Subject: tabletop 3D surface profiler

Hello,

Our customers polish optics, grind bearings and etch wafers, and they must check roughness and step heights without touching the part. Please design a tabletop optical 3D surface profiler that works by white-light interference. We expect to build 120 a year.

Samples are up to 90 mm high and 2 kg, set down anywhere on the plate, or are 100 mm wafers lying flat. We must be able to focus at any height from the bare plate to 90 mm, and cross that range within a minute. Motors should move the sample 65 x 65 mm; levelling by ±1.5° can be by hand. At 10x the measured points may lie 0.7 µm apart at most. Height noise on a mirror should stay below 1 nm.

Five interference objectives must be ready without unscrewing any: 5x, 10x, 20x, 50x and 111x. They have the RMS thread (20.32 x 0.706 mm), focus 45 mm from the shoulder, need a 200 mm tube lens and are up to 28 mm across. The 5x has a side arm that reaches 41 mm from its axis; the 111x works at 0.7 mm. With the sample stage removed, our fixtures bolt to M6 holes at 25 mm. The PC connects by USB and network.

The bench gives 600 x 600 mm and 900 mm of height. Two people carry the machine, so 45 kg at most. The calibrated unit, optics and height drive together, must come off for one technician: under 15 kg.

Hands reach between sample and objective with no guard. Whatever closes that gap may press with 70 N at most in normal running, and must not drop when power fails. Mains is 100–240 V, rooms are 15–30 °C, and IEC 61010-1 applies.

Build cost should stay under €9,000 without objectives, and all tooling under €30,000. We are a precision machine shop with two fitters and one clean bench.

Regards

**Design reasoning**

## What the samples and hands ask for

Focusing from the bare plate to 90 mm calls for a stroke of at least 90 mm; I take 100 mm. One minute for that means about 2 mm/s, yet a scan must be steady to nanometres. The moving head weighs 73 N. It must land softly, stay up without power, and leave with its drive as one unit. The loop from objective through stand to sample decides the noise, so it should be short, with few joints.

## Choices that shape the machine

| Question | Chosen | Why the other loses |
|---|---|---|
| What moves in height | The head: always 73 N | A rising stage of about 7 kg carries 0 to 2 kg more, so its sag changes with each sample |
| Scan drive | One ball screw for the whole 100 mm | A piezo scanner moves a fraction of a millimetre and still needs a 100 mm slide behind it: two drives, against the €9,000 |
| Nut to head | The head rests on the nut | A bolted nut adds the motor's push to the weight at first touch |
| Objective changer | Turret leaning 22° | A straight slide with 30 mm pitch sweeps 8 x 30 + 28 = 268 mm, and all five objectives hang at sample height |
| Stand | Two legs and a bridge | A straight column must stand behind the stage, which reaches 116 mm back without its cable; the bridge passes over it and takes the drive 93 mm from the optical axis |

## A stand that two people can carry

The stand is one hollow aluminium casting with 6 mm walls and ribs under the deck. It should weigh about 17 kg; the same shape in iron would weigh 17 x 7.2 / 2.7 = 45 kg, the whole allowance. Sand casting needs only patterns and core boxes.

The stage's seat is a pad 1.5 mm above the deck, so a cutter reaches it from the front although the bridge overhangs it. Seat and bridge face are milled in one clamping, which makes them square. The seat plate has 25 M6 holes at 25 mm for the fixtures.

Four natural rubber columns, 18.5 mm across, carry about 97 N each. They sink about 2.1 mm. Rubber is somewhat stiffer in vibration than at rest, so I estimate a bounce near 12 Hz.

## Scanning in nanometres, landing on a hand

A gear motor turns an 8 x 1 ball screw at 120 rpm: 2 mm/s. Its encoder gives 46 x 512 x 4 counts a turn, so one count is 1 mm / 94,208 = 11 nm. Two crossed-roller guides, 240 mm long, lead the carriage. A glass scale on the carriage measures the real motion.

A long spring takes 15 N of the weight at the top and 33 N at the bottom. The head therefore lands with 73 − 15 = 58 N at most. On contact it lifts off the nut by up to 0.75 mm. At 2 mm/s that lasts 0.37 s, in which scale and encoder disagree and the controller stops the motor. Keeper screws then tie head to nut, and the motor's brake holds the nut without power.

Downward torque is limited to 0.015 N m: 2π x 0.015 x 0.9 / 0.001 = 85 N. If the controller fails to stop, the press is 58 + 85 = 143 N.

## Five objectives and one light path

The port axes meet in one point, 90 mm above the ports. Neighbouring ports lie 2 x 90 x sin 22° x sin 36° = 40 mm apart, enough for 28 mm barrels, which spread further below. The nosepiece runs on 20 balls between hardened wires, so dish and nosepiece need not be hard. The 5x cannot swing its arm past its neighbours. It is pushed straight into a socket, turned arm outward and locked by set screws.

With the 200 mm tube lens, 5.86 µm pixels give 0.59 µm at 10x. An LED and a laser focus sensor enter from the sides by two plate splitters. Each splitter sits on a plug that can be turned to aim it.

## Moving and levelling the sample

Both stage axes share one cross slide, with crossed-roller guides on either face. M6 x 0.5 screws lock themselves, so the stage needs no brake.

With their full 0.67 A and 0.12 N m, the stage's motors would push a trapped hand with 2π x 0.12 x 0.14 / 0.0005 = 211 N, where 0.14 is the thread's efficiency. The driver board therefore holds them to 0.2 A, which leaves 211 x 0.2 / 0.67 = 63 N.

The 140 mm sample plate rests on a central ball and two thumb wheels 60 mm away. Two springs of 53 N hold it down. With both wheels fully lowered they pull 45 N each and leave 45 x (12 + 24) / 60 = 27 N on each wheel. A 2 kg sample at the far edge takes off 20 x 70 / 60 = 23 N, so the plate stays seated.

## Pieces for 120 machines a year

| Pieces | Material | Process and what it asks |
|---|---|---|
| Stand | A356 | Sand-cast, milled; 2° draft, core opening in the floor |
| Column plate, guide bed, carriage, slides, optics block | 6061-T6 | Milled; mating seats in one set-up |
| Lens tubes and their rings, heat sink | 6061-T6 | Turned, anodised black |
| Turret dish; nosepiece | 7075-T6; chromed brass | Turned, then milled |
| Race wires | 100Cr6 | Rolled, hardened, ground |
| Head cover, drive housing | ABS | Vacuum-formed; sloping walls, large radii |
| Floor plate, stage lids, click-stop bracket | 5052-H32 | Laser-cut; lids then bent |
| Stage screws; nuts | Stainless 303; bronze | Turned; milled and slit |
| Thumb wheels; their bushes | Stainless 303; bronze | Turned |
| Duct holders | PA12 | Printed from powder |
| Foot pads | Natural rubber | Moulded in a small two-plate tool |

The tooling limit decides the covers. An injection mould for a head 264 mm wide would take much of the €30,000; a forming tool does not.

Bought: objectives, camera, lenses, splitters, focus sensor, ball screw, guides, bearings, motors, couplings, scale, power supply, filter, switches and connectors.

## Modules for two fitters

1. The stand gets feet, buttons, duct, seat plate and bridge sockets.
2. The scan drive is built aside, then dowelled and bolted to the bridge, which mates its plugs.
3. Optics and turret are built on the clean bench and go onto the head plate; the cover follows.
4. The floor plate with the electronics is plugged in while it hangs low, then closes the base.
5. Stage, levelling unit and objectives complete the machine.

## Check against the brief

| Target | Verdict |
|---|---|
| 120 a year | Not shown: no large piece needs a hard tool, but the hours of two fitters at one clean bench have to be worked out |
| Focus 0–90 mm | Met at 90 mm, open at the bare plate: 0–100 mm with the plate level, with only 0.2 mm to spare for height errors, so the adapter plate must be ground to suit each machine |
| Range within 1 min | Met: 100 / 2 = 50 s |
| 2 kg anywhere; 100 mm wafer | Met by calculation, with about 4 N to spare on each wheel; discs up to 125 mm clear the plate's screw holes |
| 65 x 65 mm | Travel met: 75 x 75; whether the motors move 2 kg at 0.2 A is to be tested |
| ±1.5° | Met: ±2 mm at 60 mm is ±1.9° |
| 0.7 µm at 10x | Met: 0.59 µm |
| Noise below 1 nm | To be tested |
| Five objectives, RMS, 200 mm tube lens | Met: five ports 20.32 x 0.706, 40 mm apart for 28 mm barrels; tube lens f 200 mm |
| M6 grid; USB and network | Met: 5 x 5 holes at 25 mm; USB-B and RJ45 sockets |
| 600 x 600 x 900 mm | Met: 520 x 540 x 803, head on its top buffer |
| 45 kg | Met by budget: 26 + 12.8 + 0.6 = 39.4 kg; stand and stage as drawn may come out about 2 kg over, so to be weighed |
| Unit under 15 kg | Met by budget: 12.8 kg, or 13.4 kg with objectives; four M8 screws behind the cover |
| 70 N on a hand | Head: met by calculation, 58 N; stopping time to be tested. Stage, if it traps a hand sideways: not shown, as 63 N rests on an assumed thread friction; push to be measured |
| No drop without power | Met: brake and keepers; the head can fall 0.75 mm at most |
| 100–240 V | Met: the power supply takes this range, at 1.2 A at most |
| 15–30 °C | To be tested; about 35 W leaves without a fan |
| IEC 61010-1 | To be tested |
| €9,000 and €30,000 | Not costed: parts, hours and tools have to be priced; single scan drive, formed covers and sand casting serve them |

Weak spots, all still open:

- The feet isolate up-and-down motion only above about 17 Hz. A shaky floor needs an isolation table; the buyer has to be asked about the floor.
- A failed controller raises the press on a hand to 143 N. Protection against this is missed: the driver board gets only the encoder. It must get the scale's signal too, and itself block the downward drive once the two disagree. Before release, the circuit that reads and compares them has to be worked out, with the scale's wire to it; the model has neither. That this stops the nut within the 0.75 mm has to be tested.
- The stage's push stays at 63 N only if the screw's thread is no slicker than I assume. A friction of 0.1 instead of 0.15 would give 88 N, so it has to be measured, and the current lowered if it exceeds 70 N. Whether the motors still move 2 kg at 0.2 A without losing steps has to be tested, and may cost speed.
- A drop through the keepers' play is 58 N x 0.75 mm = 0.04 J. I estimate 1.0 kN on a nut that bears about 1.3 kN. The screw's two small ball bearings should carry less than that along their axis, so a drop may mark them. They must give way to bearings that carry it.
- The lower stop keeps the 111x 0.2 mm above a level plate only. A tilted plate can touch it, so the controller needs a lower limit taken from the focus sensor, which is yet to be worked out.
- The scale lies about 76 mm off the optical axis, so 1 µrad of guide error reads as 76 nm. Step standards must calibrate it.
- The four M8 screws line up with their key holes only when the head is fully down. If the drive fails higher up, the head must first come off its carriage, and the unit be calibrated again.

design.py (build123d, millimetres) builds the pieces and their assembly, and ends with product, the parts list, where each made piece names the folder of its shop programs. Its other words: bodies: what moves as one, the first standing still; joins: how the copies of a body hold; joints: a tree, each at 0 in the pose drawn; holds_by: the pair that keeps a setting, or hand, or load; stops: copies that meet at the end of a range; couples: gears, screws, belts and cables; followers: pushed along until they touch; springs: their two ends; order: each copy with the way it comes from, and how far; show: about six seconds of the product at work; flexes: a piece that bends as the hinge; carries: the load of its use; yearly: how many are made in a year; spec: the ratings, loads, sizes and flows of such a product; turn: leaves its place by turning; drives: what moves each axis; tools: tool points with their payload; unit: two parts of one bought reducer or screw; harnesses: wires and cables with their ends, holds and runs, cut to length. Part 1 of 7:

FILE: design.py
"""Tabletop optical 3D surface profiler: a white-light interference microscope on a cast stand, with a 100 mm scan axis and a motorised sample stage."""

import functools
import math

from build123d import *


# The optical axis is the product's z axis. Each module has its origin on it: the stand on the bench, the stage in the middle
# of its cross slide, the tilt unit on its underside, scan drive and head at HEAD_Z, the turret where its ports' axes meet.

UP, DOWN, LEFT, RIGHT, FRONT, BACK = (Vector(v) for v in ((0, 0, 1), (0, 0, -1), (-1, 0, 0), (1, 0, 0), (0, -1, 0), (0, 1, 0)))
CUT, KEEP = Mode.SUBTRACT, Mode.INTERSECT
LOW = (Align.CENTER, Align.CENTER, Align.MIN)
FAR = 700  # beyond every piece

# Metric screws
PITCH = {2: 0.4, 2.5: 0.45, 3: 0.5, 4: 0.7, 5: 0.8, 6: 1, 8: 1.25}
CLEARANCE = {2: 2.4, 2.5: 2.9, 3: 3.4, 4: 4.5, 5: 5.5, 6: 6.6, 8: 9}
COUNTERBORE = {2: 4.5, 2.5: 5, 3: 6, 4: 8, 5: 10, 6: 11, 8: 15}
CAP_HEAD = {2: 3.8, 2.5: 4.5, 3: 5.5, 4: 7, 5: 8.5, 6: 10, 8: 13}
CAP_KEY = {2: 1.5, 2.5: 2, 3: 2.5, 4: 3, 5: 4, 6: 5, 8: 6}
BUTTON_HEAD = {2.5: (4.7, 1.4, 1.5), 3: (5.7, 1.65, 2), 4: (7.6, 2.2, 2.5)}  # across, high, key
SUNK_HEAD = 2.24  # countersunk head over thread
BLIND_THREAD = {3: 8, 4: 10}  # depths in the casting
RELIEF = 1.2  # length of a thread's relief
DOWEL_GRIP = 0.02  # dowel holes in aluminium are reamed so much under size
MAGNET_D, MAGNET_H, MAGNET_HOLE = 4, 2, 4.1  # what the Hall switches sense

# Stand casting
STAND_HALF, STAND_FRONT, STAND_BACK, STAND_TOP = 261, -201, 340, 575  # half width and front at the sharp foot of the plinth
PLINTH_Z, PLINTH_TOP, PLINTH_R, PLINTH_LEAN = 17, 52, 52, 17
DECK_Z, DECK_HALF, DECK_FRONT, DECK_LEAN = 102, 197.5, -143, 14
DECK_END, DECK_FALL, NICHE_Y = 110, 10, 275  # the deck falls between the legs to the connector wall
RIM_LEAN, RIM_W, RIM_R, COVE_R = 13.5, 36, 40, 35  # the band that runs along the plinth and up behind each leg
BACK_LEAN, HEEL_R, CROWN_R = 14, 60, 28
LEG_Y, LEG_LEAN, LEG_SPLAY, LEG_FOOT_R, LEG_NECK_R, LEG_BLEND_R = 155.5, 5, 14.5, 22, 10, 130
WINDOW_HALF, WINDOW_LEAN, WINDOW_TOP, WINDOW_R = 133, 6, 406, 8
BRIDGE_HALF, BRIDGE_Y, BRIDGE_Z = 136, 98, 419
STAND_EDGE_R = 4
STAND_WALL, STAND_FLOOR, CAST_FILLET, CAST_DRAFT = 6, 7, 3, 2
HATCH_X, HATCH_Y, HATCH_R = 160, (-125, 245), 25  # core opening in the floor
RIB_AT, RIB_Z, RIB_TIP = 82, 68, 4.5
SEAT_BOSS_D, FOOT_BOSS_D, FOOT_BOSS_H, SMALL_BOSS_D, BOSS_TIP_Z = 18, 20, 16, 14, 63
BOND_Y, RIB_TIES = 205, {"inner rib": 128, "outer rib": 151}  # the casting's earth screw and cable ties, on the ribs
BRIDGE_PAD, BRIDGE_CORE = (86, 20), (55, (432, 560), 15)  # pad behind the bridge's face and its core opening
BRIDGE_PLATE_T = 5
BRIDGE_PLATE_SCREWS = (73, (467, 527))
MOUNT_X, MOUNT_Z, DOWEL_Z = 73, (437, 557), 497  # four M8 and two dowels carry the scan drive
CABLE_PORT, CABLE_PORT_R = ((96, 118), (436, 540)), 6  # window behind the bridge's two sockets
DOCKS = {"Data": (522, 30.8, 25, 16.3), "Control": (465, 53, 47, 38.3)}  # D-sub shells E (9 pins) and B (44 pins), IEC 60807: height on the bridge, flange, hole pitch, nose
DOCK_W, DOCK_FLANGE, DOCK_NOSE, DOCK_SLANT, DOCK_GAP = 12.5, 1, (7.8, 6), 10, 6.5  # D-sub: the flange, the nose's width, height and slant, and the gap between mated flanges
DOCK_X, DOCK_BODY, DOCK_DEEP, DOCK_FLOAT = 107, 1.2, 8, 0.3  # a body is so much larger than its nose, and so deep; it floats in its window
DOCK_BAR_W, DOCK_ARM, DOCK_ARM_Z, DOCK_TIE_Z = 16, (18, 12), (51.5, 180.5), 119  # the plugs' bracket; heights from HEAD_Z
FOOT_X, FOOT_Y, FOOT_D, FOOT_CUP_H, FOOT_STUD = 215, (-110, 232), 40, 12.5, 14
FOOT_WALL, PAD_D, PAD_H, PAD_SEAT, PAD_SOLE, PAD_DRAFT = 2, 18.5, 15, 0.5, (34, 1.5), 2
SPANNER_PIN_D, SPANNER_PIN_DEEP, SPANNER_PIN_AT = 3, 1.3, 13  # holes for a face spanner in the feet and the stop button's cup
SEAT, SEAT_T, SEAT_Z, SEAT_R = 200, 10, 106, 8
SEAT_FLANGE, SEAT_BODY, SEAT_PLAY, SEAT_DRAFT, SEAT_COVE_R = 2.5, 120, 2, 30, 2  # the plate's flange lies on a raised pad, and its body hangs free in a cast recess
SEAT_PAD_Z, SEAT_FLOOR = SEAT_Z - SEAT_FLANGE, SEAT_Z - SEAT_T - SEAT_PLAY
SEAT_THREAD, SEAT_TAP_ROOM = 11, 6  # the pad's threads are cut from below, through wider holes
SEAT_PITCH, SEAT_HOLES = 25, 5  # table holes M6 at 25
FLOOR_PLATE_X, FLOOR_PLATE_Y, FLOOR_PLATE_T = 180, (-141, 262), 6
FLOOR_SCREWS = (170, (-120, 60, 240))
BUTTON_Y, BUTTON_Z, BUTTON_SCOOP, BUTTON_PANEL, BUTTON_HOLE, BUTTON_BOSS_R = -144, 76, 34, 6, 22.2, 5
STOP_Y, STOP_Z, STOP_CUP_D, STOP_CUP_THREAD, STOP_CUP_PITCH, STOP_CUP_DEEP, STOP_PANEL, STOP_HOLE = 145, 485, 55, 50, 1, 9, 3, 16.2
NUT_UNDER = 2  # a button's nut lies this far under its own origin
PANEL_HALF, PANEL_Z, PANEL_H, PANEL_T, PANEL_SCREWS = 112, 42.5, 40, 1.5, (104, 12)
PANEL_WINDOW = (95, 31, 5)  # half width, height and corner of the opening behind the panel
INLET_X, USB_X, LAN_X, STAGE_SOCKET_X, PANEL_STUD_SPOT = -62, 0, 38, 75, Vector(-26, 9)
PLUG_ELBOW, PLUG_NECK, PLUG_CORE, PLUG_NUT_L = 20, 26, 10, 12  # the stage's angled plug
SUPPLY_AT, SUPPLY_HOLES, SUPPLY_TERMINALS = (-95, 105), (52.5, 38.5), (56, -12, 9.5, 17)  # terminals: row, middle, pitch, height
FILTER_AT, FILTER_HALF, FILTER_HOLES, FILTER_TABS, EARTH_AT = (-8, 140), 23, 30, (10, 35, 20), (-125, 222)
FILTER_SEATS = (0.8, 1.2)  # tops of the filter's flange and of the tooth washers on it
INLET_TABS, INLET_DEEP = {"L": (-4, 14), "N": (4, 14), "PE": (0, -11.5)}, 32
BUTTON_TABS, BUTTON_DEEP = {"NC": (-5.5, 0), "C": (0, 0), "NO": (5.5, 0), "A": (0, -5.5), "K": (0, 5.5)}, 37
STOP_TABS = (4.4, 6.65, -34)
TIE_H, TIE_FOOT = 6, 2
FLOOR_TIES = {"supply rear": (-151, 140, 90), "supply side": (-151, 60, 90), "supply front": (-100, 25, 0), "filter": (-36, 150, 90), "mains": (-42, 210, 0),
              "aisle front": (22, 70, 90), "aisle rear": (22, 140, 90)}  # x, y and heading
CONTROLLER, CONTROLLER_AT, DRIVER, DRIVER_AT = (160, 100), (55, -35), (110, 90), (90, 110)
DUCT_SECTION, DUCT_WALL, DUCT_R, DUCT_SPOT, DUCT_LEAN, DUCT_ENDS = (10, 40), 1.5, 2, Vector(146, 185, DECK_Z), 5.5, (-30, 330)  # the cables' duct in the right leg
DUCT_LANES = {"reader": (-14, 452), "head": (-7, 458), "signals": (1, 464), "motor": (7, 469), "stop": (14, STOP_Z)}  # from its middle toward the back, and the height from which each cable drops
STOP_LOOP_X, FORK_Z = 72, (58, 446)  # where the stop button's wires turn back, and where the head cable forks below and above the duct
SERVICE_LOOPS = {"reader": (165, -70, 55), "head": (100, 0, 62), "signals": (168, 40, 45), "motor": (180, 60, 38), "stop": (110, 25, 55)}  # their far points
HOLDER_GRIP, HOLDER_PLAY, HOLDER_WALL, HOLDER_MOUTH, HOLDER_FLARE, HOLDER_WEB = 10, 0.15, 2, 12, 4, 4
HOLDER_SCREWS, HOLDER_FOOT, HOLDER_ARM_Z = (66, (452, 482)), 14, (430, 440)  # the upper holder, behind the bridge's pad
TOOTH_T, WASHER_T, NUT_H, EARTH_STUD_L = 0.5, 0.8, 3.2, 25  # the earth points' M4 parts
EARTH_LUGS = (TOOTH_T, 2 * TOOTH_T + NUT_H, 3 * TOOTH_T + WASHER_T + 2 * NUT_H)  # heights of the lugs on an earth stud; its washers are drawn without the lugs' thickness under them
SOCKET_DEEP = 22
BOARD_T, BOARD_MARGIN, STANDOFF_H = 1.6, 5, 6
MIDDLE_POST_X = -15  # two further standoffs bear the controller where its plugs are pushed in

# Nets of the connectors, from pin 1 on
MOTOR_PINS = {axis: [f"{axis}_{end}" for end in ("A1", "A2", "B1", "B2")] for axis in "XY"}
LIMIT_PINS = {axis: ["+5V", "GND", f"{axis}_MIN", f"{axis}_MAX"] for axis in "XYZ"}
STAGE_PINS = [*MOTOR_PINS["Y"], *LIMIT_PINS["Y"], *LIMIT_PINS["X"][2:], *MOTOR_PINS["X"]]
SCAN_PINS, ENCODER_PINS = ["Z_M1", "Z_M2", "VSCAN", "Z_BRAKE"], ["+5V", "GND", "Z_ENC_A", "Z_ENC_B"]  # the brake's coil lies between the fused supply and its switch
RIBBON_PINS = ["GND", "RELEASE", "GND", "ARM", "GND", "Z_COUNT_A", "Z_COUNT_B", "GND", "RUN", *(f"{axis}_AT_{end}" for axis in "XYZ" for end in ("MIN", "MAX")), "GND", "Y_STEP", "X_DIR", "X_STEP", "GND", "Z_UP", "Z_DOWN", "Y_DIR", "DISABLE"]
BUTTON_PINS, STOP_PINS = ["+24V_FUSED", "+24V", "RING", "GND"], ["+24V", "STOP_LINK", "STOP_LINK", "STOP_OUT"]
USB_PINS = ["VBUS", "USB_DM", "USB_DP", "GND", "SHIELD"]
READER_PINS = ["+5V", "GND", "SIN_P", "SIN_N", "COS_P", "COS_N", "MARK_P", "MARK_N", "SCREEN"]
CODE_PINS = ["+5V", "GND", "CODE0", "CODE1", "CODE2"]
HEAD_PINS = ["+24V_HEAD", "GND", "TRIGGER", "LAMP", "LASER", "FOCUS", *CODE_PINS[2:]]
CAMERA_PINS, FINDER_PINS, LAMP_PINS = ["+12V", "GND", "EXPOSE", "GND"], ["+5V", "GND", "FINDER", "LASER"], ["LED_A", "LED_K"]
NETWORK_PINS = ["DA_P", "DA_N", "DB_P", "DC_P", "DC_N", "DB_N", "DD_P", "DD_N"]  # RJ45, T568B
DOCK_GRIDS = {"Data": ((2.84, 2), (2.77, 4)), "Control": ((1.98, 3), (2.29, 15))}  # pitch and count of the D-subs' solder cups, across and upward
DOCK_PINS = {"network": ("Data", range(8)), "reader": ("Control", range(9)), "head": ("Control", range(12, 21)), "limits": ("Control", range(24, 28)),
             "encoder": ("Control", range(32, 36)), "motor": ("Control", range(39, 43))}

# Crossed-roller guides: width and height of a pair, length, hole pitch, hole from the rail's back, screw that passes it, its own thread, roller
STAGE_GUIDE = (18, 8, 150, 25, 3.5, 3, 4, 3)
SCAN_GUIDE = (22, 11, 240, 40, 4.5, 4, 5, 4)
GUIDE_GAP, RAIL_SINK = 1.4, 2.5

# Cross stage. Sizes are those of the upper (y) axis; the lower (x) axis is the same, turned over about the diagonal.
ADAPTER, ADAPTER_T, ADAPTER_R, ADAPTER_SINK = 180, 12, 5, 6.2
STAGE_HALF, STAGE_H, STAGE_TRAVEL, STAGE_GAP = 75, 22, 75, 0.5
STAGE_TRIP, STAGE_END = STAGE_TRAVEL / 2 + 1, STAGE_TRAVEL / 2 + 2  # beyond the travel lie the limit switch, and then the stop
STAGE_Z = SEAT_Z + ADAPTER_T + STAGE_H
SLIDE_Z, TONGUE_HALF, RIDGE_X, GUIDE_X = 8, 42, 50, 52
STAGE_BOLTS, STOP_PIN_D, STOP_PIN_L = 25, 6, 24
LIMIT_X, LIMIT_Z = -36, 2
LIMIT_BOARD, LIMIT_BOARD_SCREWS = (9, 94), (-26, 26)  # a strip with a Hall switch for each end of the travel
CHANNEL_AT, CHANNEL_W, CHANNEL_HOLE, CHANNEL_Z = 10, 7, 4, 3.5  # the limit boards' wires cross the slide in channels
LEAD_X, LEAD_Z, LEAD_D, LEAD_PITCH = -90, 7, 6, 0.5
GEARCASE_X, GEARCASE_HALF, GEARCASE_TOP, GEARCASE_FLANGE, GEARCASE_NOTCH = -103, 66, 20.5, 10, (30, 1)
GEARCASE_BOLTS, GEARCASE_BOLT_Z = (-22, -2.5, 17), -2.5
LEAD_ROOM, LEAD_BEARINGS, LEAD_END = (-36, 56), (-41, 61), -53  # the bearings' outer faces
LEAD_BEARING, LEAD_FLANGE, LEAD_SPACER = (4, 9, 4), (10.3, 1), 1.5  # flanged bearing F684: bore, outside, width
LEAD_TAKE_UP = 0.3  # the rear shoulder stands back so far, so that the rear nut takes up both bearings' play
LEAD_NUT_L, LEAD_NUT_TOP, LEAD_NUT_SLIT, LEAD_NUT_HINGE, LEAD_NUT_PINCH = 12, 17.5, 0.8, 1.5, (-81.5, 6.5)
LEAD_NUT_Y = sum(LEAD_ROOM) / 2
NUT_SHIM_T, CLAMP_SCREW_AT = 0.5, 4  # the coupling's clamp screws lie so far off its axis
LID_T, LID_Z, LID_GAP, LID_SCREWS, LID_SCREW_Z = 1, 10, 1.5, (-46, 42), 17.3
LID_CHAMFER, LID_WINDOW = 0.6, (16, 2)  # the housing's edge under the bend; top and corner of the rear lid's window
WIREWAY, WIREWAY_Z = 3, 13  # the motor's wires run under the lid
STEPPER, STEPPER_L, STEPPER_HOLES, STEPPER_PILOT, STEPPER_SHAFT = 28, 51, 11.5, (22, 2), 5  # NEMA 11
LEAD_ROOMS = (14, 11)  # bores for the coupling and the rear nut
JUNCTION_BOARD, JUNCTION_BOARD_Z, JUNCTION_BOARD_SCREWS, JUNCTION_SPACER = (42, 11), 4.5, 13, 2
LOOP_APEX = Vector(-104, 91, 5)
KNOB_D, KNOB_L, KNOB_RIM = 28, 11, 7
JUNCTION_Y, JUNCTION_ROOM, JUNCTION_T, JUNCTION_WALL, JUNCTION_SCREWS, JUNCTION_SCREW_Z = (-40, 36), (-32, 28), 13, 2, (-36, 32), 5

# Tilt unit
TILT_Z = STAGE_Z + STAGE_H
TILT_D, TILT_H, TILT_CHAMFER, TILT_FLAT, TILT_BOLTS_R, TILT_BOLT_Z, TILT_RANGE = 144, 28, 5, 68, 66.5, 14, 2
WHEEL_AT, WHEEL_D, WHEEL_Z, WHEEL_FLOOR, TIP_R, BUSH_D, BUSH_L = 60, 50, (26, 33), 23, 2.5, 10, 14
DRAG_Z = 18  # a nylon-tipped screw bears on each thumb wheel's thread
TILT_NOTCH = (8, 11)  # width and depth
SAMPLE, SAMPLE_Z, SAMPLE_T, SAMPLE_R = 140, 35, 12, 5
SAMPLE_PASS = 7.5  # the tilt unit's screws and their key pass the sample plate, outside a wafer of 125
PIVOT_D, PIVOT_RELIEF, PIVOT_Z = 10, 4, SAMPLE_Z - TIP_R
TIP_SEAT_D, TIP_SEAT_T, VEE_TWIST = 10, 4, 1.5  # twisted so far, the plate still slides back into its vee
VEE_RELIEF = (1.5, 1.3)  # width and floor
TILT_SPRINGS, TILT_PIN_D, TILT_WIRE, HOOK_CLEAR, EYE_DROP = ((12, -24), (24, -12)), 2.5, 1.2, 0.95, 4
TILT_PIN_Z = HOOK_CLEAR + TILT_WIRE + TILT_PIN_D / 2  # the springs' hooks pass under their pins, and stay clear of the stage's table

# Head cover; heights from HEAD_Z
HEAD_Z = 380
COVER_WALL, GLUE_LINE = 3, 0.05
COVER_HALF, COVER_BACK, COVER_TOP, COVER_FOOT = 132, 26, 421, -6
COVER_CREASE_Y, COVER_DRAFTS = -22, (3, 10)  # the sides lean in more ahead of the crease
COVER_NOSE, COVER_FACE_R = (-82, 155), 1750  # foremost point of the bowed front
COVER_CROWN_R, COVER_TOP_DRAFT = 560, 3
BROW_Y, BROW_SLOPE = -22, 35
CHIN, CHIN_SLOPE = Vector(0, 12, COVER_FOOT), 22
JAW_Z, JAW_LEAN, JAW_DRAFT = 52, 33, 10  # the cut-off lower corners
SCOOP, SCOOP_ANGLE, SCOOP_BACK, TEMPLE_LEAN = (127, -33, 244), 45, 5, 14  # the hollow upper corners begin at SCOOP
COVER_R = 12
NAMEPLATE_HALF, NAMEPLATE_Z, NAMEPLATE_T, NAMEPLATE_R = 49, (45, 262), 0.8, 3
BEAD_X, BEAD_Z, BEAD_CORNER_R, BEAD_SLOPE, BEAD_SINK = 61, 260, 14, 18, 14  # the bead's way round the nameplate, and into the chin
BEAD_H, BEAD_CREST, BEAD_DRAFTS, BEAD_R, BEAD_COVE_R, BEAD_FOOT = 9, 7, (35, 45), 7, 20, (14, 5)  # the foot's width and slope
BEAD_WALL = 1.08  # the sheet meets the tool here first, and stays thicker by this factor

# Scan drive; heights from HEAD_Z
SCAN_TRAVEL = 100  # so far down, every objective focuses on the sample plate
SCAN_TRIPS, SCAN_RANGE = (-SCAN_TRAVEL - 0.2, 1), (-SCAN_TRAVEL - 0.5, 2)  # beyond the travel lie the limit switches, and then a metal stop below and a buffer above
COLUMN_Y, COLUMN_Z, COLUMN_HALF = (71, 88), (42, 396), 52
COLUMN_PAD_HALF, COLUMN_PAD_TOP, COLUMN_WING_HALF, COLUMN_WING_Z = 87, 192, 96, (268, 290)
BED_Y, BED_Z, BED_RIDGE_HALF, BED_WINDOW_HALF, BED_END, BED_SCREWS = 42, (42, 392), 30, 22, 10, (46, (70, 170, 270, 370))
SCAN_GUIDE_Y, SCAN_GUIDE_Z = 52.5, 180
CAP_H, CAP_WALL = 24, 2.5
COLUMN_POCKETS, CARRIAGE_SKIN = (12, 8, 6), 4  # depths of the column plate's pockets and wire grooves; floor of the carriage's pockets
SCAN_BEARING_D, BEARING_PASS, THRUST_SEAT, FOOT_SEAT, MOTOR_PILOT = 19, 16, 12, 7, 16
WIRE_GROOVE_Z, SADDLE_D, SADDLE_T, SADDLE_SCREW, SADDLE_SPOT = 297, 3, 1.5, 6.5, Vector(82, 75.5, COLUMN_WING_Z[1])
CROSS_GROOVE_Z, CROSS_SADDLE_X = 150, 74  # the limit switches' wires cross behind the bed
LOOP_D, LOOP_FIXED, LOOP_MOVING = 5, Vector(COLUMN_PAD_HALF, 82, 142), Vector(111, COVER_BACK, 255)  # clamps of the head cable's loop
SCAN_Y, SCAN_D, SCAN_PITCH, LOCK_NUT_H = 56.5, 8, 1, 3
FOOT_BLOCK_Z, THRUST_BLOCK_Z, BLOCK_SCREW_X, THRUST_CAP_T, THRUST_CAP_SCREWS = (66, 80), (226, 244), 16, 3, 9.5
YOKE_Z, YOKE_HALF, YOKE_SCREWS, BUFFER_HOLE, BUFFER_D, BUFFER_H = (204, 220), 21, (10, 212), 13, 24, 4
BALL_NUT, NUT_FLANGE, NUT_FLATS, NUT_PCD, NUT_Z = (13, 11), (26, 4), 17, 20, 196  # nut of a miniature ball screw 8 x 1: body and flange
NUT_HOLDER_HALF, NUT_HORN, NUT_FLOAT = 14, (4.5, 6), 0.5
KEEPER_M, LIFT_OFF = 4, 0.75  # the heads of two screws in the nut holder lie in the yoke's legs with so much play
MOTOR_COVER_Z, MOTOR_COVER_T, MOTOR_COVER_SCREWS = 296, 2, (25.5, (308, 380))
COUPLING_Z, MOTOR_Z, MOTOR_FLANGE, MOTOR_PCD, MOTOR_BRACKET_SCREW = 253, 283, 5, 22, (18.5, 52, 292)
CARRIAGE_HALF, CARRIAGE_Y, CARRIAGE_Z, CARRIAGE_THICK_Z = 60, (35, 41, 51), (5, 403), (13, 365)
CARRIAGE_SCREWS, CARRIAGE_POCKET_HALF = (38, (39, 180, 340)), 28  # a key reaches all six past the optics, so that the head comes off whole
SCALE_Y, SCALE_Z, SCALE_L, READER_X, READER_Z, READER_SCREWS = 44, 168, 130, 70, 118, 12
LIMIT_W, LIMIT_T, LIMIT_SCREW, LIMIT_HEAD = 8, 3, 6, 2  # a limit switch, its screw's place, and the sink for that screw's head
BRACKET_W, BRACKET_L, BRACKET_H, BRACKET_SCREWS, BRACKET_SET = 9, 24, 15, (4, -10.5), 3  # a slot lets each switch be set so far either way
SCAN_MAGNET, LIMIT_GAP, LIMIT_LEAD = (-COLUMN_HALF - BRACKET_W / 2, 206), 1, 4  # the magnet passes each switch with a gap, and trips it from so far ahead
BALANCE_Y, BALANCE_Z = 43, (145, 280)
POST_D, POST_L, POST_NECK, POST_HEAD, POST_M, POST_THREAD, POST_PIN_Z = 10, 28, 4, 8, 5, 7.5, 18
HOUSING_HALF, HOUSING_Y, HOUSING_Z, HOUSING_JAW, HOUSING_R, HOUSING_WALL, HOUSING_DRAFT = 124, (27, 91), (28, 305), (104, 60), 12, 3, 3
HOUSING_SCREWS = ((70, 279), (40, 215))

# Sensor head
HEAD_PLATE_Y, HEAD_PLATE_SKIN = 18, 3
SIDE_BOSS_Z, SIDE_BOSS_FLAT, CHIN_BOSS_X, CHIN_BOSS_FLAT, BOSS_REACH, BOSS_W, BOSS_L = 370, 2, 75, 8, 10, 16, 24
INSERT_HOLE = (5, 11)
COVER_PIN, COVER_PIN_AT, COVER_PIN_HOLE, SIDE_BOSS_W = (4, 24), 9, (4.1, 17), 28  # two pins carry the cover while its screws are out
MOUNT_KEY_D, CAMERA_ROOM = 8, (16, (318, 376))  # key holes for the four M8, and a pocket in which the camera can turn
OPTICS_HALF, OPTICS_FRONT, OPTICS_TOP, OPTICS_SCREWS = 30, -24, 135, (23, (43, 127))
LAMP_Z, FINDER_Z, BEAM_D, PLUG_D, PLUG_FLANGE, PLUG_SCREWS = 62, 105, 18, 28, 4, 13
PUPIL_D, TRAP_D, TRAP_X = 16, 14, 20
TUBE_D, TUBE_BORE, TUBE_THREAD, TUBE_PITCH, TUBE_SPIGOT, TUBE_RELIEF, FINE = 33, 23, 30, 1, 6, (1.6, 1.5), 0.5
TUBE_PORT = ((TUBE_THREAD, 7.5), (TUBE_THREAD - TUBE_PITCH, 9.5))  # thread and core, with their depths
LAMP_TUBE_L, FIELD_LENS_Z, FIELD_STOP_Z, FIELD_STOP_T, LAMP_RING_D, SINK_L, LED_SCREWS, LAMP_WIRES = 62, -5, 39, 0.5, 22, 22, 9, 6.5
FIELD_STOP_D = 3  # it lies in the field lens's focus, and lights a circle of 15 on the sensor
LINER_D, LINER_BORE, LINER_HOLE, LINER_FLARE, LINER_OUT, THERMAL_PAD_T, LAMP_BOARD_D, LED_THREAD = 5, 3.5, 5.1, 6.6, 4, 0.3, 25, 5
LENS_TUBE_L, TUBE_LENS_Z, LENS_RING_D, TUBE_RING_D, CAMERA_Z, TUBE_CLAMP_Z, TUBE_CLAMP_H, LOCK_RING_H = 168, -2, 26, 27, 184, 280, 12, 4  # the sensor lies in the tube lens's focus
C_MOUNT = (25.4, 0.794)  # C-mount, 1 inch x 32; the sensor lies 17.526 behind the flange
RING_H, KEY_SLOT, FINDER_L, CAMERA_L = 3, (1.5, 1), 58, 42
CAMERA_SOCKETS = ((0, -7, CAMERA_L), (0, 8, CAMERA_L))
HEAD_TIES = {"lamp": (-116, 100), "tube left": (-39, 158), "tube right": (39, 158), "camera supply": (39, 310), "camera data": (104, 345)}  # x and z on the head plate
OPTICS_TIE_SPOT = Vector(18, OPTICS_FRONT, (LAMP_Z + FINDER_Z) / 2)
HEAD_BOARD, HEAD_BOARD_AT, HEAD_SLOT = (70, 100), (82, 215), ((84, 116), (278, 292))

# Lenses: diameter, rim thickness, radii of the upper and lower face (0: flat)
TUBE_LENS, FIELD_LENS, COLLECTOR = (25, 4.06, 124.45, 253.53), (20, 1.6, 20.68, 0), (20, 1.6, 12.92, 0)
LENS_SEAT = 0.9

# Turret; heights along its own axis
TURRET_TILT, PORTS, PORT_Z, PORT_R = CHIN_SLOPE, 5, 362, 90
APEX_Z = PORT_Z + PORT_R
RMS = (20.32, 0.706)  # RMS objective thread, ISO 8038, 45 from shoulder to focus
RMS_ANGLE, RMS_CORE, RMS_ROOT = 55, 19.45, 19.35  # its Whitworth flanks, and the minor diameters of nut and spigot
PARFOCAL = 45
NOSE_D, NOSE_R, NOSE_HOLLOW_R, NOSE_HOLLOW_D, NOSE_FLOOR = 96, 91.2, 83, 78, -82
DISH_D, DISH_TOP, DISH_LIP, DISH_HUB, DISH_SCREWS = 100, -57, -69.5, -81.5, (19, (6, 27))
THROAT_GAP, THROAT_HALF = 1.5, (49, 58)  # the cover's opening round the dish widens toward the back
THROAT_PLATE_HALF, THROAT_PLATE_Y, THROAT_PLATE_T, THROAT_PLATE_WINDOW = 56, (-53, 41), 1.5, (16, 12)
RACE_R, RACE_Z, RACE_GAP, BALL_D, BALLS = 43, -68, 1.2, 3, 20
RACE_W, RACE_WIRE, RACEWAY_R = 4, 1.2, 1.51  # the balls run on four hardened and ground wires in the corners of a square groove
STUD_SEAT, STUD_SEAT_D, STUD_HOLE, STUD_HEAD = -84, 13, 5.2, (12, 2)
STUD_BEARING, STUD_RACE, STUD_SPRING = (5, 12, 4), 1.2, (9, 11.7, 2.3)  # thrust ball bearing, its lower race, and the wave spring as fitted: 50 N, and 8 N more or less for 0.3 of error
ROLLER, ROLLER_RINGS, DETENT_Z, DETENT_DIP = (3, 7, 3), (4.3, 4.6), -73, 0.9  # the detent's roller is a ball bearing 683, which sinks so far into a notch
LEAF_T, LEAF_W, LEAF_ROOT, LEAF_END, LEAF_SCREWS = 0.35, 12, 16, 23, (18, 3)  # the leaf lies along the rim, so that the roller stays parallel to it; lengths from the roller
LEAF_SET, LEAF_SET_AT = 4, 14  # free, the leaf is bent inward by so many degrees: 5.5 N in a notch, 10.6 N on the rim
FORK_W, FORK_SLOT, KNUCKLE_BORE, KNUCKLE_WRAP = 10, (4, 3.4), 2.95, 300  # two curled knuckles grip the roller's pin
DETENT_BRACKET_T, DETENT_BAR, DETENT_LEG, DETENT_SCREWS = 4, (-7, -66), 15, (4, -59.5)
NOTCH_FLANK, NOTCH_R, NOTCH_EDGE_R = 30, 1.5, 1  # the roller bears on both flanks of a vee, and holds 0.16 N m against 0.02 of unbalance
CODE_R, CODE_STEP, CODE_BOARD, CODE_BOARD_AT, CODE_SCREWS = 19.5, 25, (28, 15), (-15, -77), (10, 4)

# Objectives, bought corrected and with their fringes set to the focus; heights from the shoulder
OBJECTIVE_THREAD_L, COLLAR_D, WAIST_D, WAIST_Z, BARREL_END, FOCUS_RING_END = 4, 25.5, (20, 21.5), (-5, -8), -12.5, -22
EXTENDER_L = 8  # one in each port, faced to length on assembly so that all five objectives focus at the same height
CLOCK_D, CLOCK_BORE, CLOCK_L, CLOCK_GAP, CLOCK_GROOVE, CLOCK_SCREW = 28, 24, 6, 0.2, (23, 2.6), 2.5  # the 5x's extender is a socket and a ring
PORT_POWERS = (111, 5, 50, 20, 10)  # from the port in use on
# power: working distance, focus ring, nose and black front across, height of that front
MIRAU = {10: (7.4, 26, 20, 18.5, 1.5), 20: (4.7, 27, 24, 22.5, 1.5), 50: (3.4, 28, 27.5, 26.5, 1.5), 111: (0.7, 28, 24.5, 18, 2.6)}
APERTURES = {5: 0.13, 10: 0.3, 20: 0.4, 50: 0.55, 111: 0.8}
GLASS_D, FRONT_GLASS_D, CELL_LIP, FRONT_THREAD = 13, 8, 0.4, (16, 2.5)
MICHELSON_D, MICHELSON_NECK, MICHELSON_WD, ARM_Z, ARM_D, ARM_Y, ARM_SEAM = 28, 24, 9.3, -28, 15.5, (12, 38), 0.3
ARM_NECK, ARM_TURN, ARM_ROLL, ARM_SCREW_ROLL, ARM_SCREW_Y, ARM_SLOT = (14.5, 25), -30, 25, 60, 28, (1.5, 5)  # the shutter's slot: width and floor
ARM_KNOB_Y, ARM_KNOB_D, ARM_KNOB_NECK, ARM_KNOB_Z = 34, 14, 5, (14.5, 17)


def tan(degrees):
    return math.tan(math.radians(degrees))


def sin(degrees):
    return math.sin(math.radians(degrees))


def cos(degrees):
    return math.cos(math.radians(degrees))


def both(*values):
    """Each value to either side of zero."""
    return [side * v for v in values for side in (-1, 1)]


def grid(xs, ys, zs):
    """Every point of these coordinates; each is a number or several."""
    xs, ys, zs = ([v] if isinstance(v, (int, float)) else v for v in (xs, ys, zs))
    return [Vector(x, y, z) for x in xs for y in ys for z in zs]


def row(middle, pitch, count):
    return [middle + (k - (count - 1) / 2) * pitch for k in range(count)]


def shifted(points, by):
    return [p + by for p in points]


def circle(radius, angles, z, centre=(0, 0)):
    return [Vector(centre[0] + radius * cos(a), centre[1] + radius * sin(a), z) for a in angles]


def facing(way, points):
    """Places at the points, with their z axis that way."""
    across = BACK if abs(way.X) > 0.99 else RIGHT - way * way.X
    return [Plane(p, across, way).location for p in points]


def block(xs, ys, zs, r=0, about=Axis.Z, mode=Mode.ADD):
    """A block or pocket between limits, with the corners along one axis rounded."""
    (x0, x1), (y0, y1), (z0, z1) = sorted(xs), sorted(ys), sorted(zs)
    solid = Solid.make_box(x1 - x0, y1 - y0, z1 - z0, Plane((x0, y0, z0)))
    add(solid.fillet(r, solid.edges().filter_by(about)) if r else solid, mode=mode)


def boss(points, way, d, length, mode=Mode.ADD):
    with Locations(*facing(way, points)):
        Cylinder(d / 2, length, align=LOW, mode=mode)


def bore(points, way, d, depth):
    boss(points, way, d, depth, CUT)


def drill(points, way, d, depth):
    """Blind holes that end in the drill's point."""
    bore(points, way, d, depth)
    with Locations(*facing(way, [p + way * depth for p in points])):
        Cone(d / 2, 0, d / 2 / tan(59), align=LOW, mode=CUT)


def tap(points, way, m, depth):
    """Blind threads, with the core drilled three pitches further."""
    bore(points, way, m, depth)
    drill(points, way, m - PITCH[m], depth + 3 * PITCH[m])


def clear(points, way, m, depth, sink=0):
    """Clearance holes, counterbored for cap screws by sink."""
    bore(points, way, CLEARANCE[m], depth)
    if sink:
        bore(points, way, COUNTERBORE[m], sink)


def countersink(points, way, m, depth):
    bore(points, way, CLEARANCE[m], depth)
    with Locations(*facing(way, points)):
        Cone(SUNK_HEAD * m / 2, m / 2, (SUNK_HEAD - 1) * m / 2, align=LOW, mode=CUT)


def outline(plane, corners):
    """A closed sketch through corners (u, v) or (u, v, radius)."""
    with BuildSketch(plane) as sketch:
        with BuildLine():
            Polyline(*[c[:2] for c in corners], close=True)
        make_face()
        for corner in corners:
            if len(corner) > 2 and corner[2] > 0:
                fillet(sketch.vertices().sort_by_distance((*corner[:2], 0))[0], corner[2])
    return sketch.sketch


def prism(axis, span, corners, mode=Mode.ADD):
    """An outline drawn across an axis and extruded along it: (y, z) for x, (x, z) for y, (x, y) for z."""
    plane, way = {"x": (Plane.YZ, RIGHT), "y": (Plane.XZ, BACK), "z": (Plane.XY, UP)}[axis]
    extrude(outline(Plane(way * min(span), plane.x_dir, plane.z_dir), corners), amount=max(span) - min(span), dir=way, mode=mode)


def mirrored(corners):
    """A half outline and its other side."""
    return [*corners, *((-c[0], *c[1:]) for c in reversed(corners))]


def turned(corners, mode=Mode.ADD):
    """A profile of (diameter, z) revolved about z."""
    revolve(outline(Plane.XZ, [(c[0] / 2, *c[1:]) for c in corners]), Axis.Z, mode=mode)


def spigot(thread_d, length, relief=RELIEF, under=1):
    """Corners of a threaded spigot that points down from z = 0, with its relief."""
    return [(thread_d - 1, -length), (thread_d, 0.5 - length), (thread_d, -relief), (thread_d - under, -relief), (thread_d - under, 0)]


def raised(corners, z, side=1):
    """Corners moved along z, and turned over if side is -1."""
    return [(d, z + side * at) for d, at in corners]


def hexagon(flats, z0, z1, mode=Mode.ADD):
    prism("z", (z0, z1), [(p.X, p.Y) for p in circle(flats / 2 / cos(30), range(0, 360, 60), 0)], mode)


def creases(shape, least=3):
    """The edges at which faces meet at an angle."""
    sides = {}
    for face in shape.faces():
        for edge in face.edges():
            sides.setdefault(edge, []).append(face)
    return ShapeList(e for e, f in sides.items() if len(f) == 2 and f[0].normal_at(e @ 0.5).get_angle(f[1].normal_at(e @ 0.5)) > least)


# ---------------------------------------------------------------- standard parts


def make_cap_screw(m, length):
    with BuildPart() as screw:
        turned([(0, -length), (0.76 * m, -length), (m, 0.12 * m - length), (m, 0), (CAP_HEAD[m], 0), (CAP_HEAD[m], 0.9 * m), (CAP_HEAD[m] - 0.2 * m, m), (0, m)])
        hexagon(CAP_KEY[m], 0.45 * m, m, CUT)
    return screw.part


def make_sunk_screw(m, length):
    head = (SUNK_HEAD - 1) * m / 2
    with BuildPart() as screw:
        turned([(0, -length), (0.8 * m, -length), (m, 0.1 * m - length), (m, -head), (SUNK_HEAD * m, 0), (0, 0)])
        hexagon(0.62 * m, -0.7 * head, 0, CUT)
    return screw.part


def make_button_screw(m, length):
    d, h, key = BUTTON_HEAD[m]
    with BuildPart() as screw:
        turned([(0, -length), (0.76 * m, -length), (m, 0.12 * m - length), (m, 0), (d, 0), (d, 0.15 * h), (0.72 * d, h, 0.9 * h), (0, h)])
        hexagon(key, 0.3 * h, h, CUT)
    return screw.part


def make_set_screw(m, length):
    with BuildPart() as screw:
        turned([(0, -length), (0.76 * m, -length), (m, 0.12 * m - length), (m, 0), (0, 0)])
        hexagon(m / 2, -m / 2, 0, CUT)
    return screw.part


def make_drag_screw():
    """Set screw M3 x 5 whose nylon tip ends on z = 0."""
    with BuildPart() as screw:
        turned([(0, 0), (1.5, 0), (1.5, 0.75), (2.4, 0.75), (3, 1.05), (3, 5), (0, 5)])
        hexagon(1.5, 3.2, 5, CUT)
    return screw.part


def make_clinch_stud(m, length):
    """Its ribbed head is pressed flush into the sheet at z = 0, and is left out"""
    with BuildPart() as stud:
        turned([(0, 0), (m, 0), (m, length - 0.12 * m), (0.76 * m, length), (0, length)])
    return stud.part


def make_dowel(d, length):
    with BuildPart() as pin:
        Cylinder(d / 2, length, align=LOW)
        chamfer(pin.edges().filter_by(GeomType.CIRCLE), d / 10)
    return pin.part


def make_nut(m, flats, height):
    with BuildPart() as nut:
        hexagon(flats, 0, height)
        turned([(m, 0), (flats, 0), (1.2 * flats, height / 4), (1.2 * flats, 0.75 * height), (flats, height), (m, height)], KEEP)
    return nut.part


def make_ring(inside, outside, height):
    """A washer, sleeve or bearing ring; with no inside, a disc."""
    with BuildPart() as ring:
        turned([(inside, 0), (outside, 0), (outside, height), (inside, height)])
    return ring.part


def make_ball(d):
    with BuildPart() as ball:
        Sphere(d / 2)
    return ball.part


def make_e_clip(groove, outer, t):
    with BuildPart() as clip:
        add(make_ring(groove, outer, t))
        prism("z", (0, t), [(0, -0.41 * groove), (groove / 2, -0.41 * groove), (outer, -outer / 2), (outer, outer / 2), (groove / 2, 0.41 * groove), (0, 0.41 * groove)], CUT)
    return clip.part


def make_insert():
    with BuildPart() as insert:
        turned([(4, 0), (5, 0), (5, -8), (4, -8)])
    return insert.part


def make_standoff():
    with BuildPart() as standoff:
        turned([(0, 0), (5.6, 0), (6.5, 0.45), (6.5, STANDOFF_H - 0.45), (5.6, STANDOFF_H), (3, STANDOFF_H), (3, 1.5), (0, 1.5)])
        with BuildSketch():
            RegularPolygon(2.75, 6, major_radius=False, rotation=30)
        extrude(amount=STANDOFF_H, mode=KEEP)
        turned([(0, 0), (2.35, 0), (2.35, -0.75), (3, -0.75), (3, -5.7), (2.4, -6), (0, -6)])
    return standoff.part


def extension_spring(outer, wire, length, twist):
    """The length is measured inside the loops, from z = 0."""
    r = (outer - wire) / 2
    with BuildPart() as spring:
        turned([(outer - 2 * wire, outer - 1.8 * wire), (outer, outer - 1.8 * wire), (outer, length - outer + 1.8 * wire), (outer - 2 * wire, length - outer + 1.8 * wire)])
        for z, end, turn in ((r - wire / 2, 1, 0), (length - r + wire / 2, -1, twist)):
            with Locations(Pos(0, 0, z) * Rot(0, 0, turn)):
                Torus(r, wire / 2, rotation=(90, 0, 0))
                with Locations((0, 0, end * (r + wire / 4))):
                    Box(2 * r, 0.8 * wire, wire)
    return spring.part


def board_holes(size, z=0):
    return grid(both(size[0] / 2 - BOARD_MARGIN), both(size[1] / 2 - BOARD_MARGIN), z)


def bare_board(size, posts=()):
    with BuildPart() as board:
        block(both(size[0] / 2), both(size[1] / 2), (0, BOARD_T), 2)
        bore([*board_holes(size), *posts], UP, 3.2, BOARD_T)
    return board.part


def rail_holes(guide):
    return row(0, guide[3], guide[2] // guide[3])


def guide_rail(guide, fixed):
    """One rail of a crossed-roller pair that runs along y, its back on x = 0. The fixed rail carries the rollers"""
    width, height, length, _, back, m, tapped, roller = guide
    face, mid, vee = (width - GUIDE_GAP) / 2, height / 2, roller * cos(45) + (0 if fixed else 0.03)
    mouth = vee - GUIDE_GAP / 2
    with BuildPart() as rail:
        prism("y", both(length / 2), [(0, 0), (face, 0), (face, mid - mouth), (width / 2 - vee, mid), (face, mid + mouth), (face, height), (0, height)])
        holes = grid(back, rail_holes(guide), height)
        bore(holes, DOWN, CLEARANCE[m] if fixed else tapped, height)
        if fixed:
            bore(holes, DOWN, CAP_HEAD[m] + 0.5, m + 0.1)
            prism("y", both(length / 4), [(face - 1, mid - mouth), (face, mid - mouth), (width / 2, mid - vee), (width / 2 + vee, mid), (width / 2, mid + vee), (face, mid + mouth), (face - 1, mid + mouth), (width / 2 - vee, mid)])
    return rail.part


def saddle_clamp(d):
    """The cable runs along x."""
    with BuildPart() as saddle:
        block(both(4), (-d / 2 - 2.5, SADDLE_SCREW + 4), (0, d + SADDLE_T), 1.5)
        block(both(4), both(d / 2), both(d), d / 2 - 0.1, Axis.X, CUT)
        clear([BACK * SADDLE_SCREW], UP, 3, FAR)
    return saddle.part


def make_cable_saddle():
    return saddle_clamp(SADDLE_D)


def make_loop_clamp():
    return saddle_clamp(LOOP_D)


def make_tie_mount():
    """The cable runs along x, and its tie passes over the screw's head."""
    with BuildPart() as cradle:
        block(both(7.5), both(5), (0, TIE_H), 2)
        block(both(1.6), both(5), (TIE_H - 2.2, TIE_H - 1), mode=CUT)
        clear([UP * TIE_H], DOWN, 3, TIE_H, TIE_H - TIE_FOOT)
    return cradle.part


def make_limit_switch():
    """Hall limit switch; it senses over its origin."""
    with BuildPart() as switch:
        block(both(LIMIT_W / 2), (-5, LIMIT_SCREW + 3), (0, LIMIT_T), 1)
        clear([Vector(0, LIMIT_SCREW, LIMIT_T)], DOWN, 2, LIMIT_T, LIMIT_HEAD)
    return switch.part


# ---------------------------------------------------------------- stand


def back_y(z, inset=0):
    """The leaning back of the stand, which runs into the heel."""
    return STAND_BACK - HEEL_R + (HEEL_R - inset) / cos(BACK_LEAN) - (z - PLINTH_Z - HEEL_R) * tan(BACK_LEAN)


def stand_hull(wall):
    """The leaning planes that bound plinth and rims."""
    low, top = PLINTH_Z + (STAND_FLOOR if wall else 0), STAND_TOP - wall
    front = [(STAND_FRONT + wall / cos(PLINTH_LEAN) + (z - PLINTH_Z) * tan(PLINTH_LEAN), z) for z in (top, low)]
    with BuildPart() as hull:
        prism("x", both(FAR), [*front, (back_y(low, wall), low, HEEL_R - wall), (back_y(top, wall), top, CROWN_R - wall)])
        prism("y", both(FAR), mirrored([(STAND_HALF - wall / cos(RIM_LEAN) - (z - PLINTH_Z) * tan(RIM_LEAN), z) for z in (0, FAR)]), KEEP)
        fillet([e for e in hull.edges() if e.center().Y < 0 and low + 1 < e.center().Z < top - 1], PLINTH_R - wall)
        if not wall:
            fillet(creases(hull.part), STAND_EDGE_R)
    return hull.part


def stand_core(wall):
    """Deck, legs and bridge, coved into an oversize plinth and rim."""
    deck, under, top = DECK_Z - wall, BRIDGE_Z + wall, STAND_TOP + COVE_R
    leg = [(LEG_Y + wall - (z - DECK_Z) * tan(LEG_LEAN), z, r) for z, r in ((deck, LEG_FOOT_R + wall), (under, LEG_NECK_R + wall))]
    front = [(DECK_FRONT + wall / cos(DECK_LEAN) + (z - DECK_Z) * tan(DECK_LEAN), z) for z in (0, deck)]
    waist = DECK_Z + (DECK_HALF - BRIDGE_HALF) / tan(LEG_SPLAY)
    ledge, rim, reach = PLINTH_TOP - wall, RIM_W - wall, STAND_BACK + HEEL_R
    with BuildPart() as core:
        prism("x", both(FAR), [*front, *leg, (BRIDGE_Y + wall, under), (BRIDGE_Y + wall, top), (reach, top), (reach, 0)])
        prism("y", both(FAR), mirrored([(DECK_HALF - wall + DECK_Z * tan(LEG_SPLAY), 0), (BRIDGE_HALF - wall, waist, LEG_BLEND_R + wall), (BRIDGE_HALF - wall, top)]), KEEP)
        fillet([e for e in creases(core.part) if 1 < e.center().Z < top - 1 and e.center().Y < reach - 1], STAND_EDGE_R)
        prism("x", both(reach), [(-reach, 0), (-reach, ledge), (back_y(ledge, rim), ledge, RIM_R + wall), (back_y(top, rim), top), (reach, top), (reach, 0)])
        fillet([e for e in creases(core.part) if 1 < e.center().Z < top - 1 and max(abs(e.center().X), abs(e.center().Y)) < reach - 1], COVE_R + wall)
    return core.part


def stand_window(wall):
    """The room between the legs."""
    slope = [(y, DECK_Z - wall / cos(DECK_FALL) - (y - DECK_END) * tan(DECK_FALL)) for y in (0, NICHE_Y - wall)]
    with BuildPart() as window:
        prism("x", both(FAR), [slope[0], (*slope[1], WINDOW_R + STAND_EDGE_R - wall), (NICHE_Y - wall, 0), (FAR, 0), (FAR, WINDOW_TOP + wall), (0, WINDOW_TOP + wall)])
        prism("y", (0, FAR), mirrored([(WINDOW_HALF + wall - (z - DECK_Z) * tan(WINDOW_LEAN), z) for z in (0, FAR)]), KEEP)
        fillet([e for e in creases(window.part) if 1 < e.center().Y < FAR - 1 and e.center().Z > 1], WINDOW_R + wall)
    return window.part


@functools.cache
def stand_body(wall=0):
    """The casting's outside or, with its wall, the room within."""
    with BuildPart() as body:
        add(stand_core(wall))
        add(stand_hull(wall), mode=KEEP)
        add(stand_window(wall), mode=CUT)
        fillet(creases(body.part), CAST_FILLET)
    return body.part


FOOT_SPOTS = grid(both(FOOT_X), FOOT_Y, PLINTH_Z)
FLOOR_SPOTS = grid(both(FLOOR_SCREWS[0]), FLOOR_SCREWS[1], 0)
SEAT_SPOTS = grid(both(RIB_AT), both(RIB_AT), 0)
MOUNT_SPOTS, DOWEL_SPOTS = grid(both(MOUNT_X), BRIDGE_Y, MOUNT_Z), grid(both(MOUNT_X), BRIDGE_Y, DOWEL_Z)
BRIDGE_PLATE_SPOTS = grid(both(BRIDGE_PLATE_SCREWS[0]), BRIDGE_Y, BRIDGE_PLATE_SCREWS[1])

PANEL_SPOTS = grid(both(PANEL_SCREWS[0]), NICHE_Y, row(PANEL_Z, 2 * PANEL_SCREWS[1], 2))
SUPPLY_SPOTS = grid(row(SUPPLY_AT[0], 2 * SUPPLY_HOLES[1], 2), row(SUPPLY_AT[1], 2 * SUPPLY_HOLES[0], 2), 0)
FILTER_SPOTS = grid(FILTER_AT[0], row(FILTER_AT[1], 2 * FILTER_HOLES, 2), 0)
MIDDLE_POSTS = grid(MIDDLE_POST_X, both(CONTROLLER[1] / 2 - BOARD_MARGIN), 0)
STANDOFF_SPOTS = [*shifted(board_holes(CONTROLLER) + MIDDLE_POSTS, Vector(CONTROLLER_AT)), *shifted(board_holes(DRIVER), Vector(DRIVER_AT))]
BOND_SPOT, RIB_TIE_SPOTS = Vector(-RIB_AT, BOND_Y, BOSS_TIP_Z), grid(RIB_TIES.values(), RIB_AT, BOSS_TIP_Z)
FLOOR_TIE_SPOTS = [Vector(x, y) for x, y, _ in FLOOR_TIES.values()]
DUCT, HOLDER_SPOTS = Plane(Pos(DUCT_SPOT) * Rot(0, -DUCT_LEAN, 0)), grid(HOLDER_SCREWS[0], BRIDGE_Y, HOLDER_SCREWS[1])
SPANNER_SPOTS = grid(both(SPANNER_PIN_AT), 0, 0)
BUTTON_SPOT, STOP_SPOT = Vector(0, BUTTON_Y, BUTTON_Z), Vector(BRIDGE_HALF - 0.5, STOP_Y, STOP_Z)


def cast_boss(points, way, d, length):
    """Bosses that widen from their tips by the draft."""
    with Locations(*facing(way, points)):
        Cone(d / 2, d / 2 + length * tan(CAST_DRAFT), length, rotation=(0, 0, 45), align=LOW)


def cast_block(half, r, z0, z1, grown, mode=Mode.ADD):
    """A square with round corners that grows all round from one height to another."""
    loft([outline(Plane.XY.offset(z), mirrored([(half + more, y, r + more) for y in both(half + more)])) for z, more in ((z0, 0), (z1, grown))], ruled=True, mode=mode)


def seat_pad(top):
    """The stage's datum. The bridge overhangs it, so it stands proud of the deck, where a cutter reaches it from the front."""
    low, slope = DECK_Z - 1, tan(SEAT_DRAFT)
    with BuildPart(mode=Mode.PRIVATE) as recess:
        cast_block(SEAT_BODY / 2 + SEAT_PLAY, 2 * SEAT_R + SEAT_PLAY, SEAT_FLOOR, SEAT_Z + SEAT_T, (SEAT_Z + SEAT_T - SEAT_FLOOR) * slope)
        fillet(recess.edges().group_by(Axis.Z)[0], CAST_FILLET)
    cast_block(SEAT / 2 + (SEAT_PAD_Z - low) * slope, SEAT_R + (SEAT_PAD_Z - low) * slope, low, top, (low - top) * slope)
    fillet(edges(Select.LAST).filter_by_position(Axis.Z, low, DECK_Z + 0.1), SEAT_COVE_R)
    add(recess.part, mode=CUT)


def stand_ribs():
    """The ribs under the deck, with the bosses for the seat plate, the earth screw and the cable ties"""
    root = RIB_TIP / 2 + (DECK_Z - RIB_Z) * tan(CAST_DRAFT)
    with BuildPart() as ribs:
        for at in both(RIB_AT):
            section = [(at + u, *rest) for u, *rest in mirrored([(RIB_TIP / 2, RIB_Z, 2), (root, DECK_Z)])]
            prism("y", (STAND_FRONT, STAND_BACK), section)
            prism("x", both(STAND_HALF), section)
        cast_boss(shifted(SEAT_SPOTS, UP * BOSS_TIP_Z), UP, SEAT_BOSS_D, DECK_Z - BOSS_TIP_Z)
        cast_boss([BOND_SPOT, *RIB_TIE_SPOTS], UP, SMALL_BOSS_D, DECK_Z - BOSS_TIP_Z)
        fillet([e for e in creases(ribs.part) if BOSS_TIP_Z + 1 < e.center().Z < DECK_Z - 1 and abs(e.center().X) < DECK_HALF and DECK_FRONT < e.center().Y < NICHE_Y], CAST_FILLET)
    return ribs.part


def stand_pads():
    """What thickens the walls over the feet, behind the bridge's face and under the seat plate"""
    under = SEAT_FLOOR - STAND_WALL
    with BuildPart() as pads:
        cast_block(SEAT_BODY / 2 + SEAT_PLAY + STAND_WALL / 2, 2 * SEAT_R + STAND_WALL, under, DECK_Z, DECK_Z - under)
        fillet(pads.edges().group_by(Axis.Z)[0], STAND_WALL)
        cast_boss(shifted(FOOT_SPOTS, UP * FOOT_BOSS_H), DOWN, FOOT_BOSS_D, FOOT_BOSS_H)
        block(both(BRIDGE_PAD[0]), (0, BRIDGE_Y + BRIDGE_PAD[1]), (WINDOW_TOP, STAND_TOP), STAND_WALL)
    return pads.part


def button_boss():
    """The wall round the front button's scoop"""
    with BuildPart() as wall:
        boss([BUTTON_SPOT + BACK * BUTTON_PANEL], FRONT, BUTTON_SCOOP + 2 * STAND_WALL, COVE_R)
        fillet(wall.edges().sort_by(Axis.Y)[-1], BUTTON_BOSS_R)
    return wall.part


@functools.cache
def stand_room():
    """The core of the casting: the room within, less ribs, pads and bosses"""
    with BuildPart() as room:
        add(stand_body(STAND_WALL))
        for metal, radius in ((button_boss(), CAST_FILLET), (stand_pads(), CAST_FILLET), (stand_ribs(), STAND_WALL / 3)):
            add(metal, mode=CUT)
            fillet(room.edges(Select.NEW), radius)
    return room.part
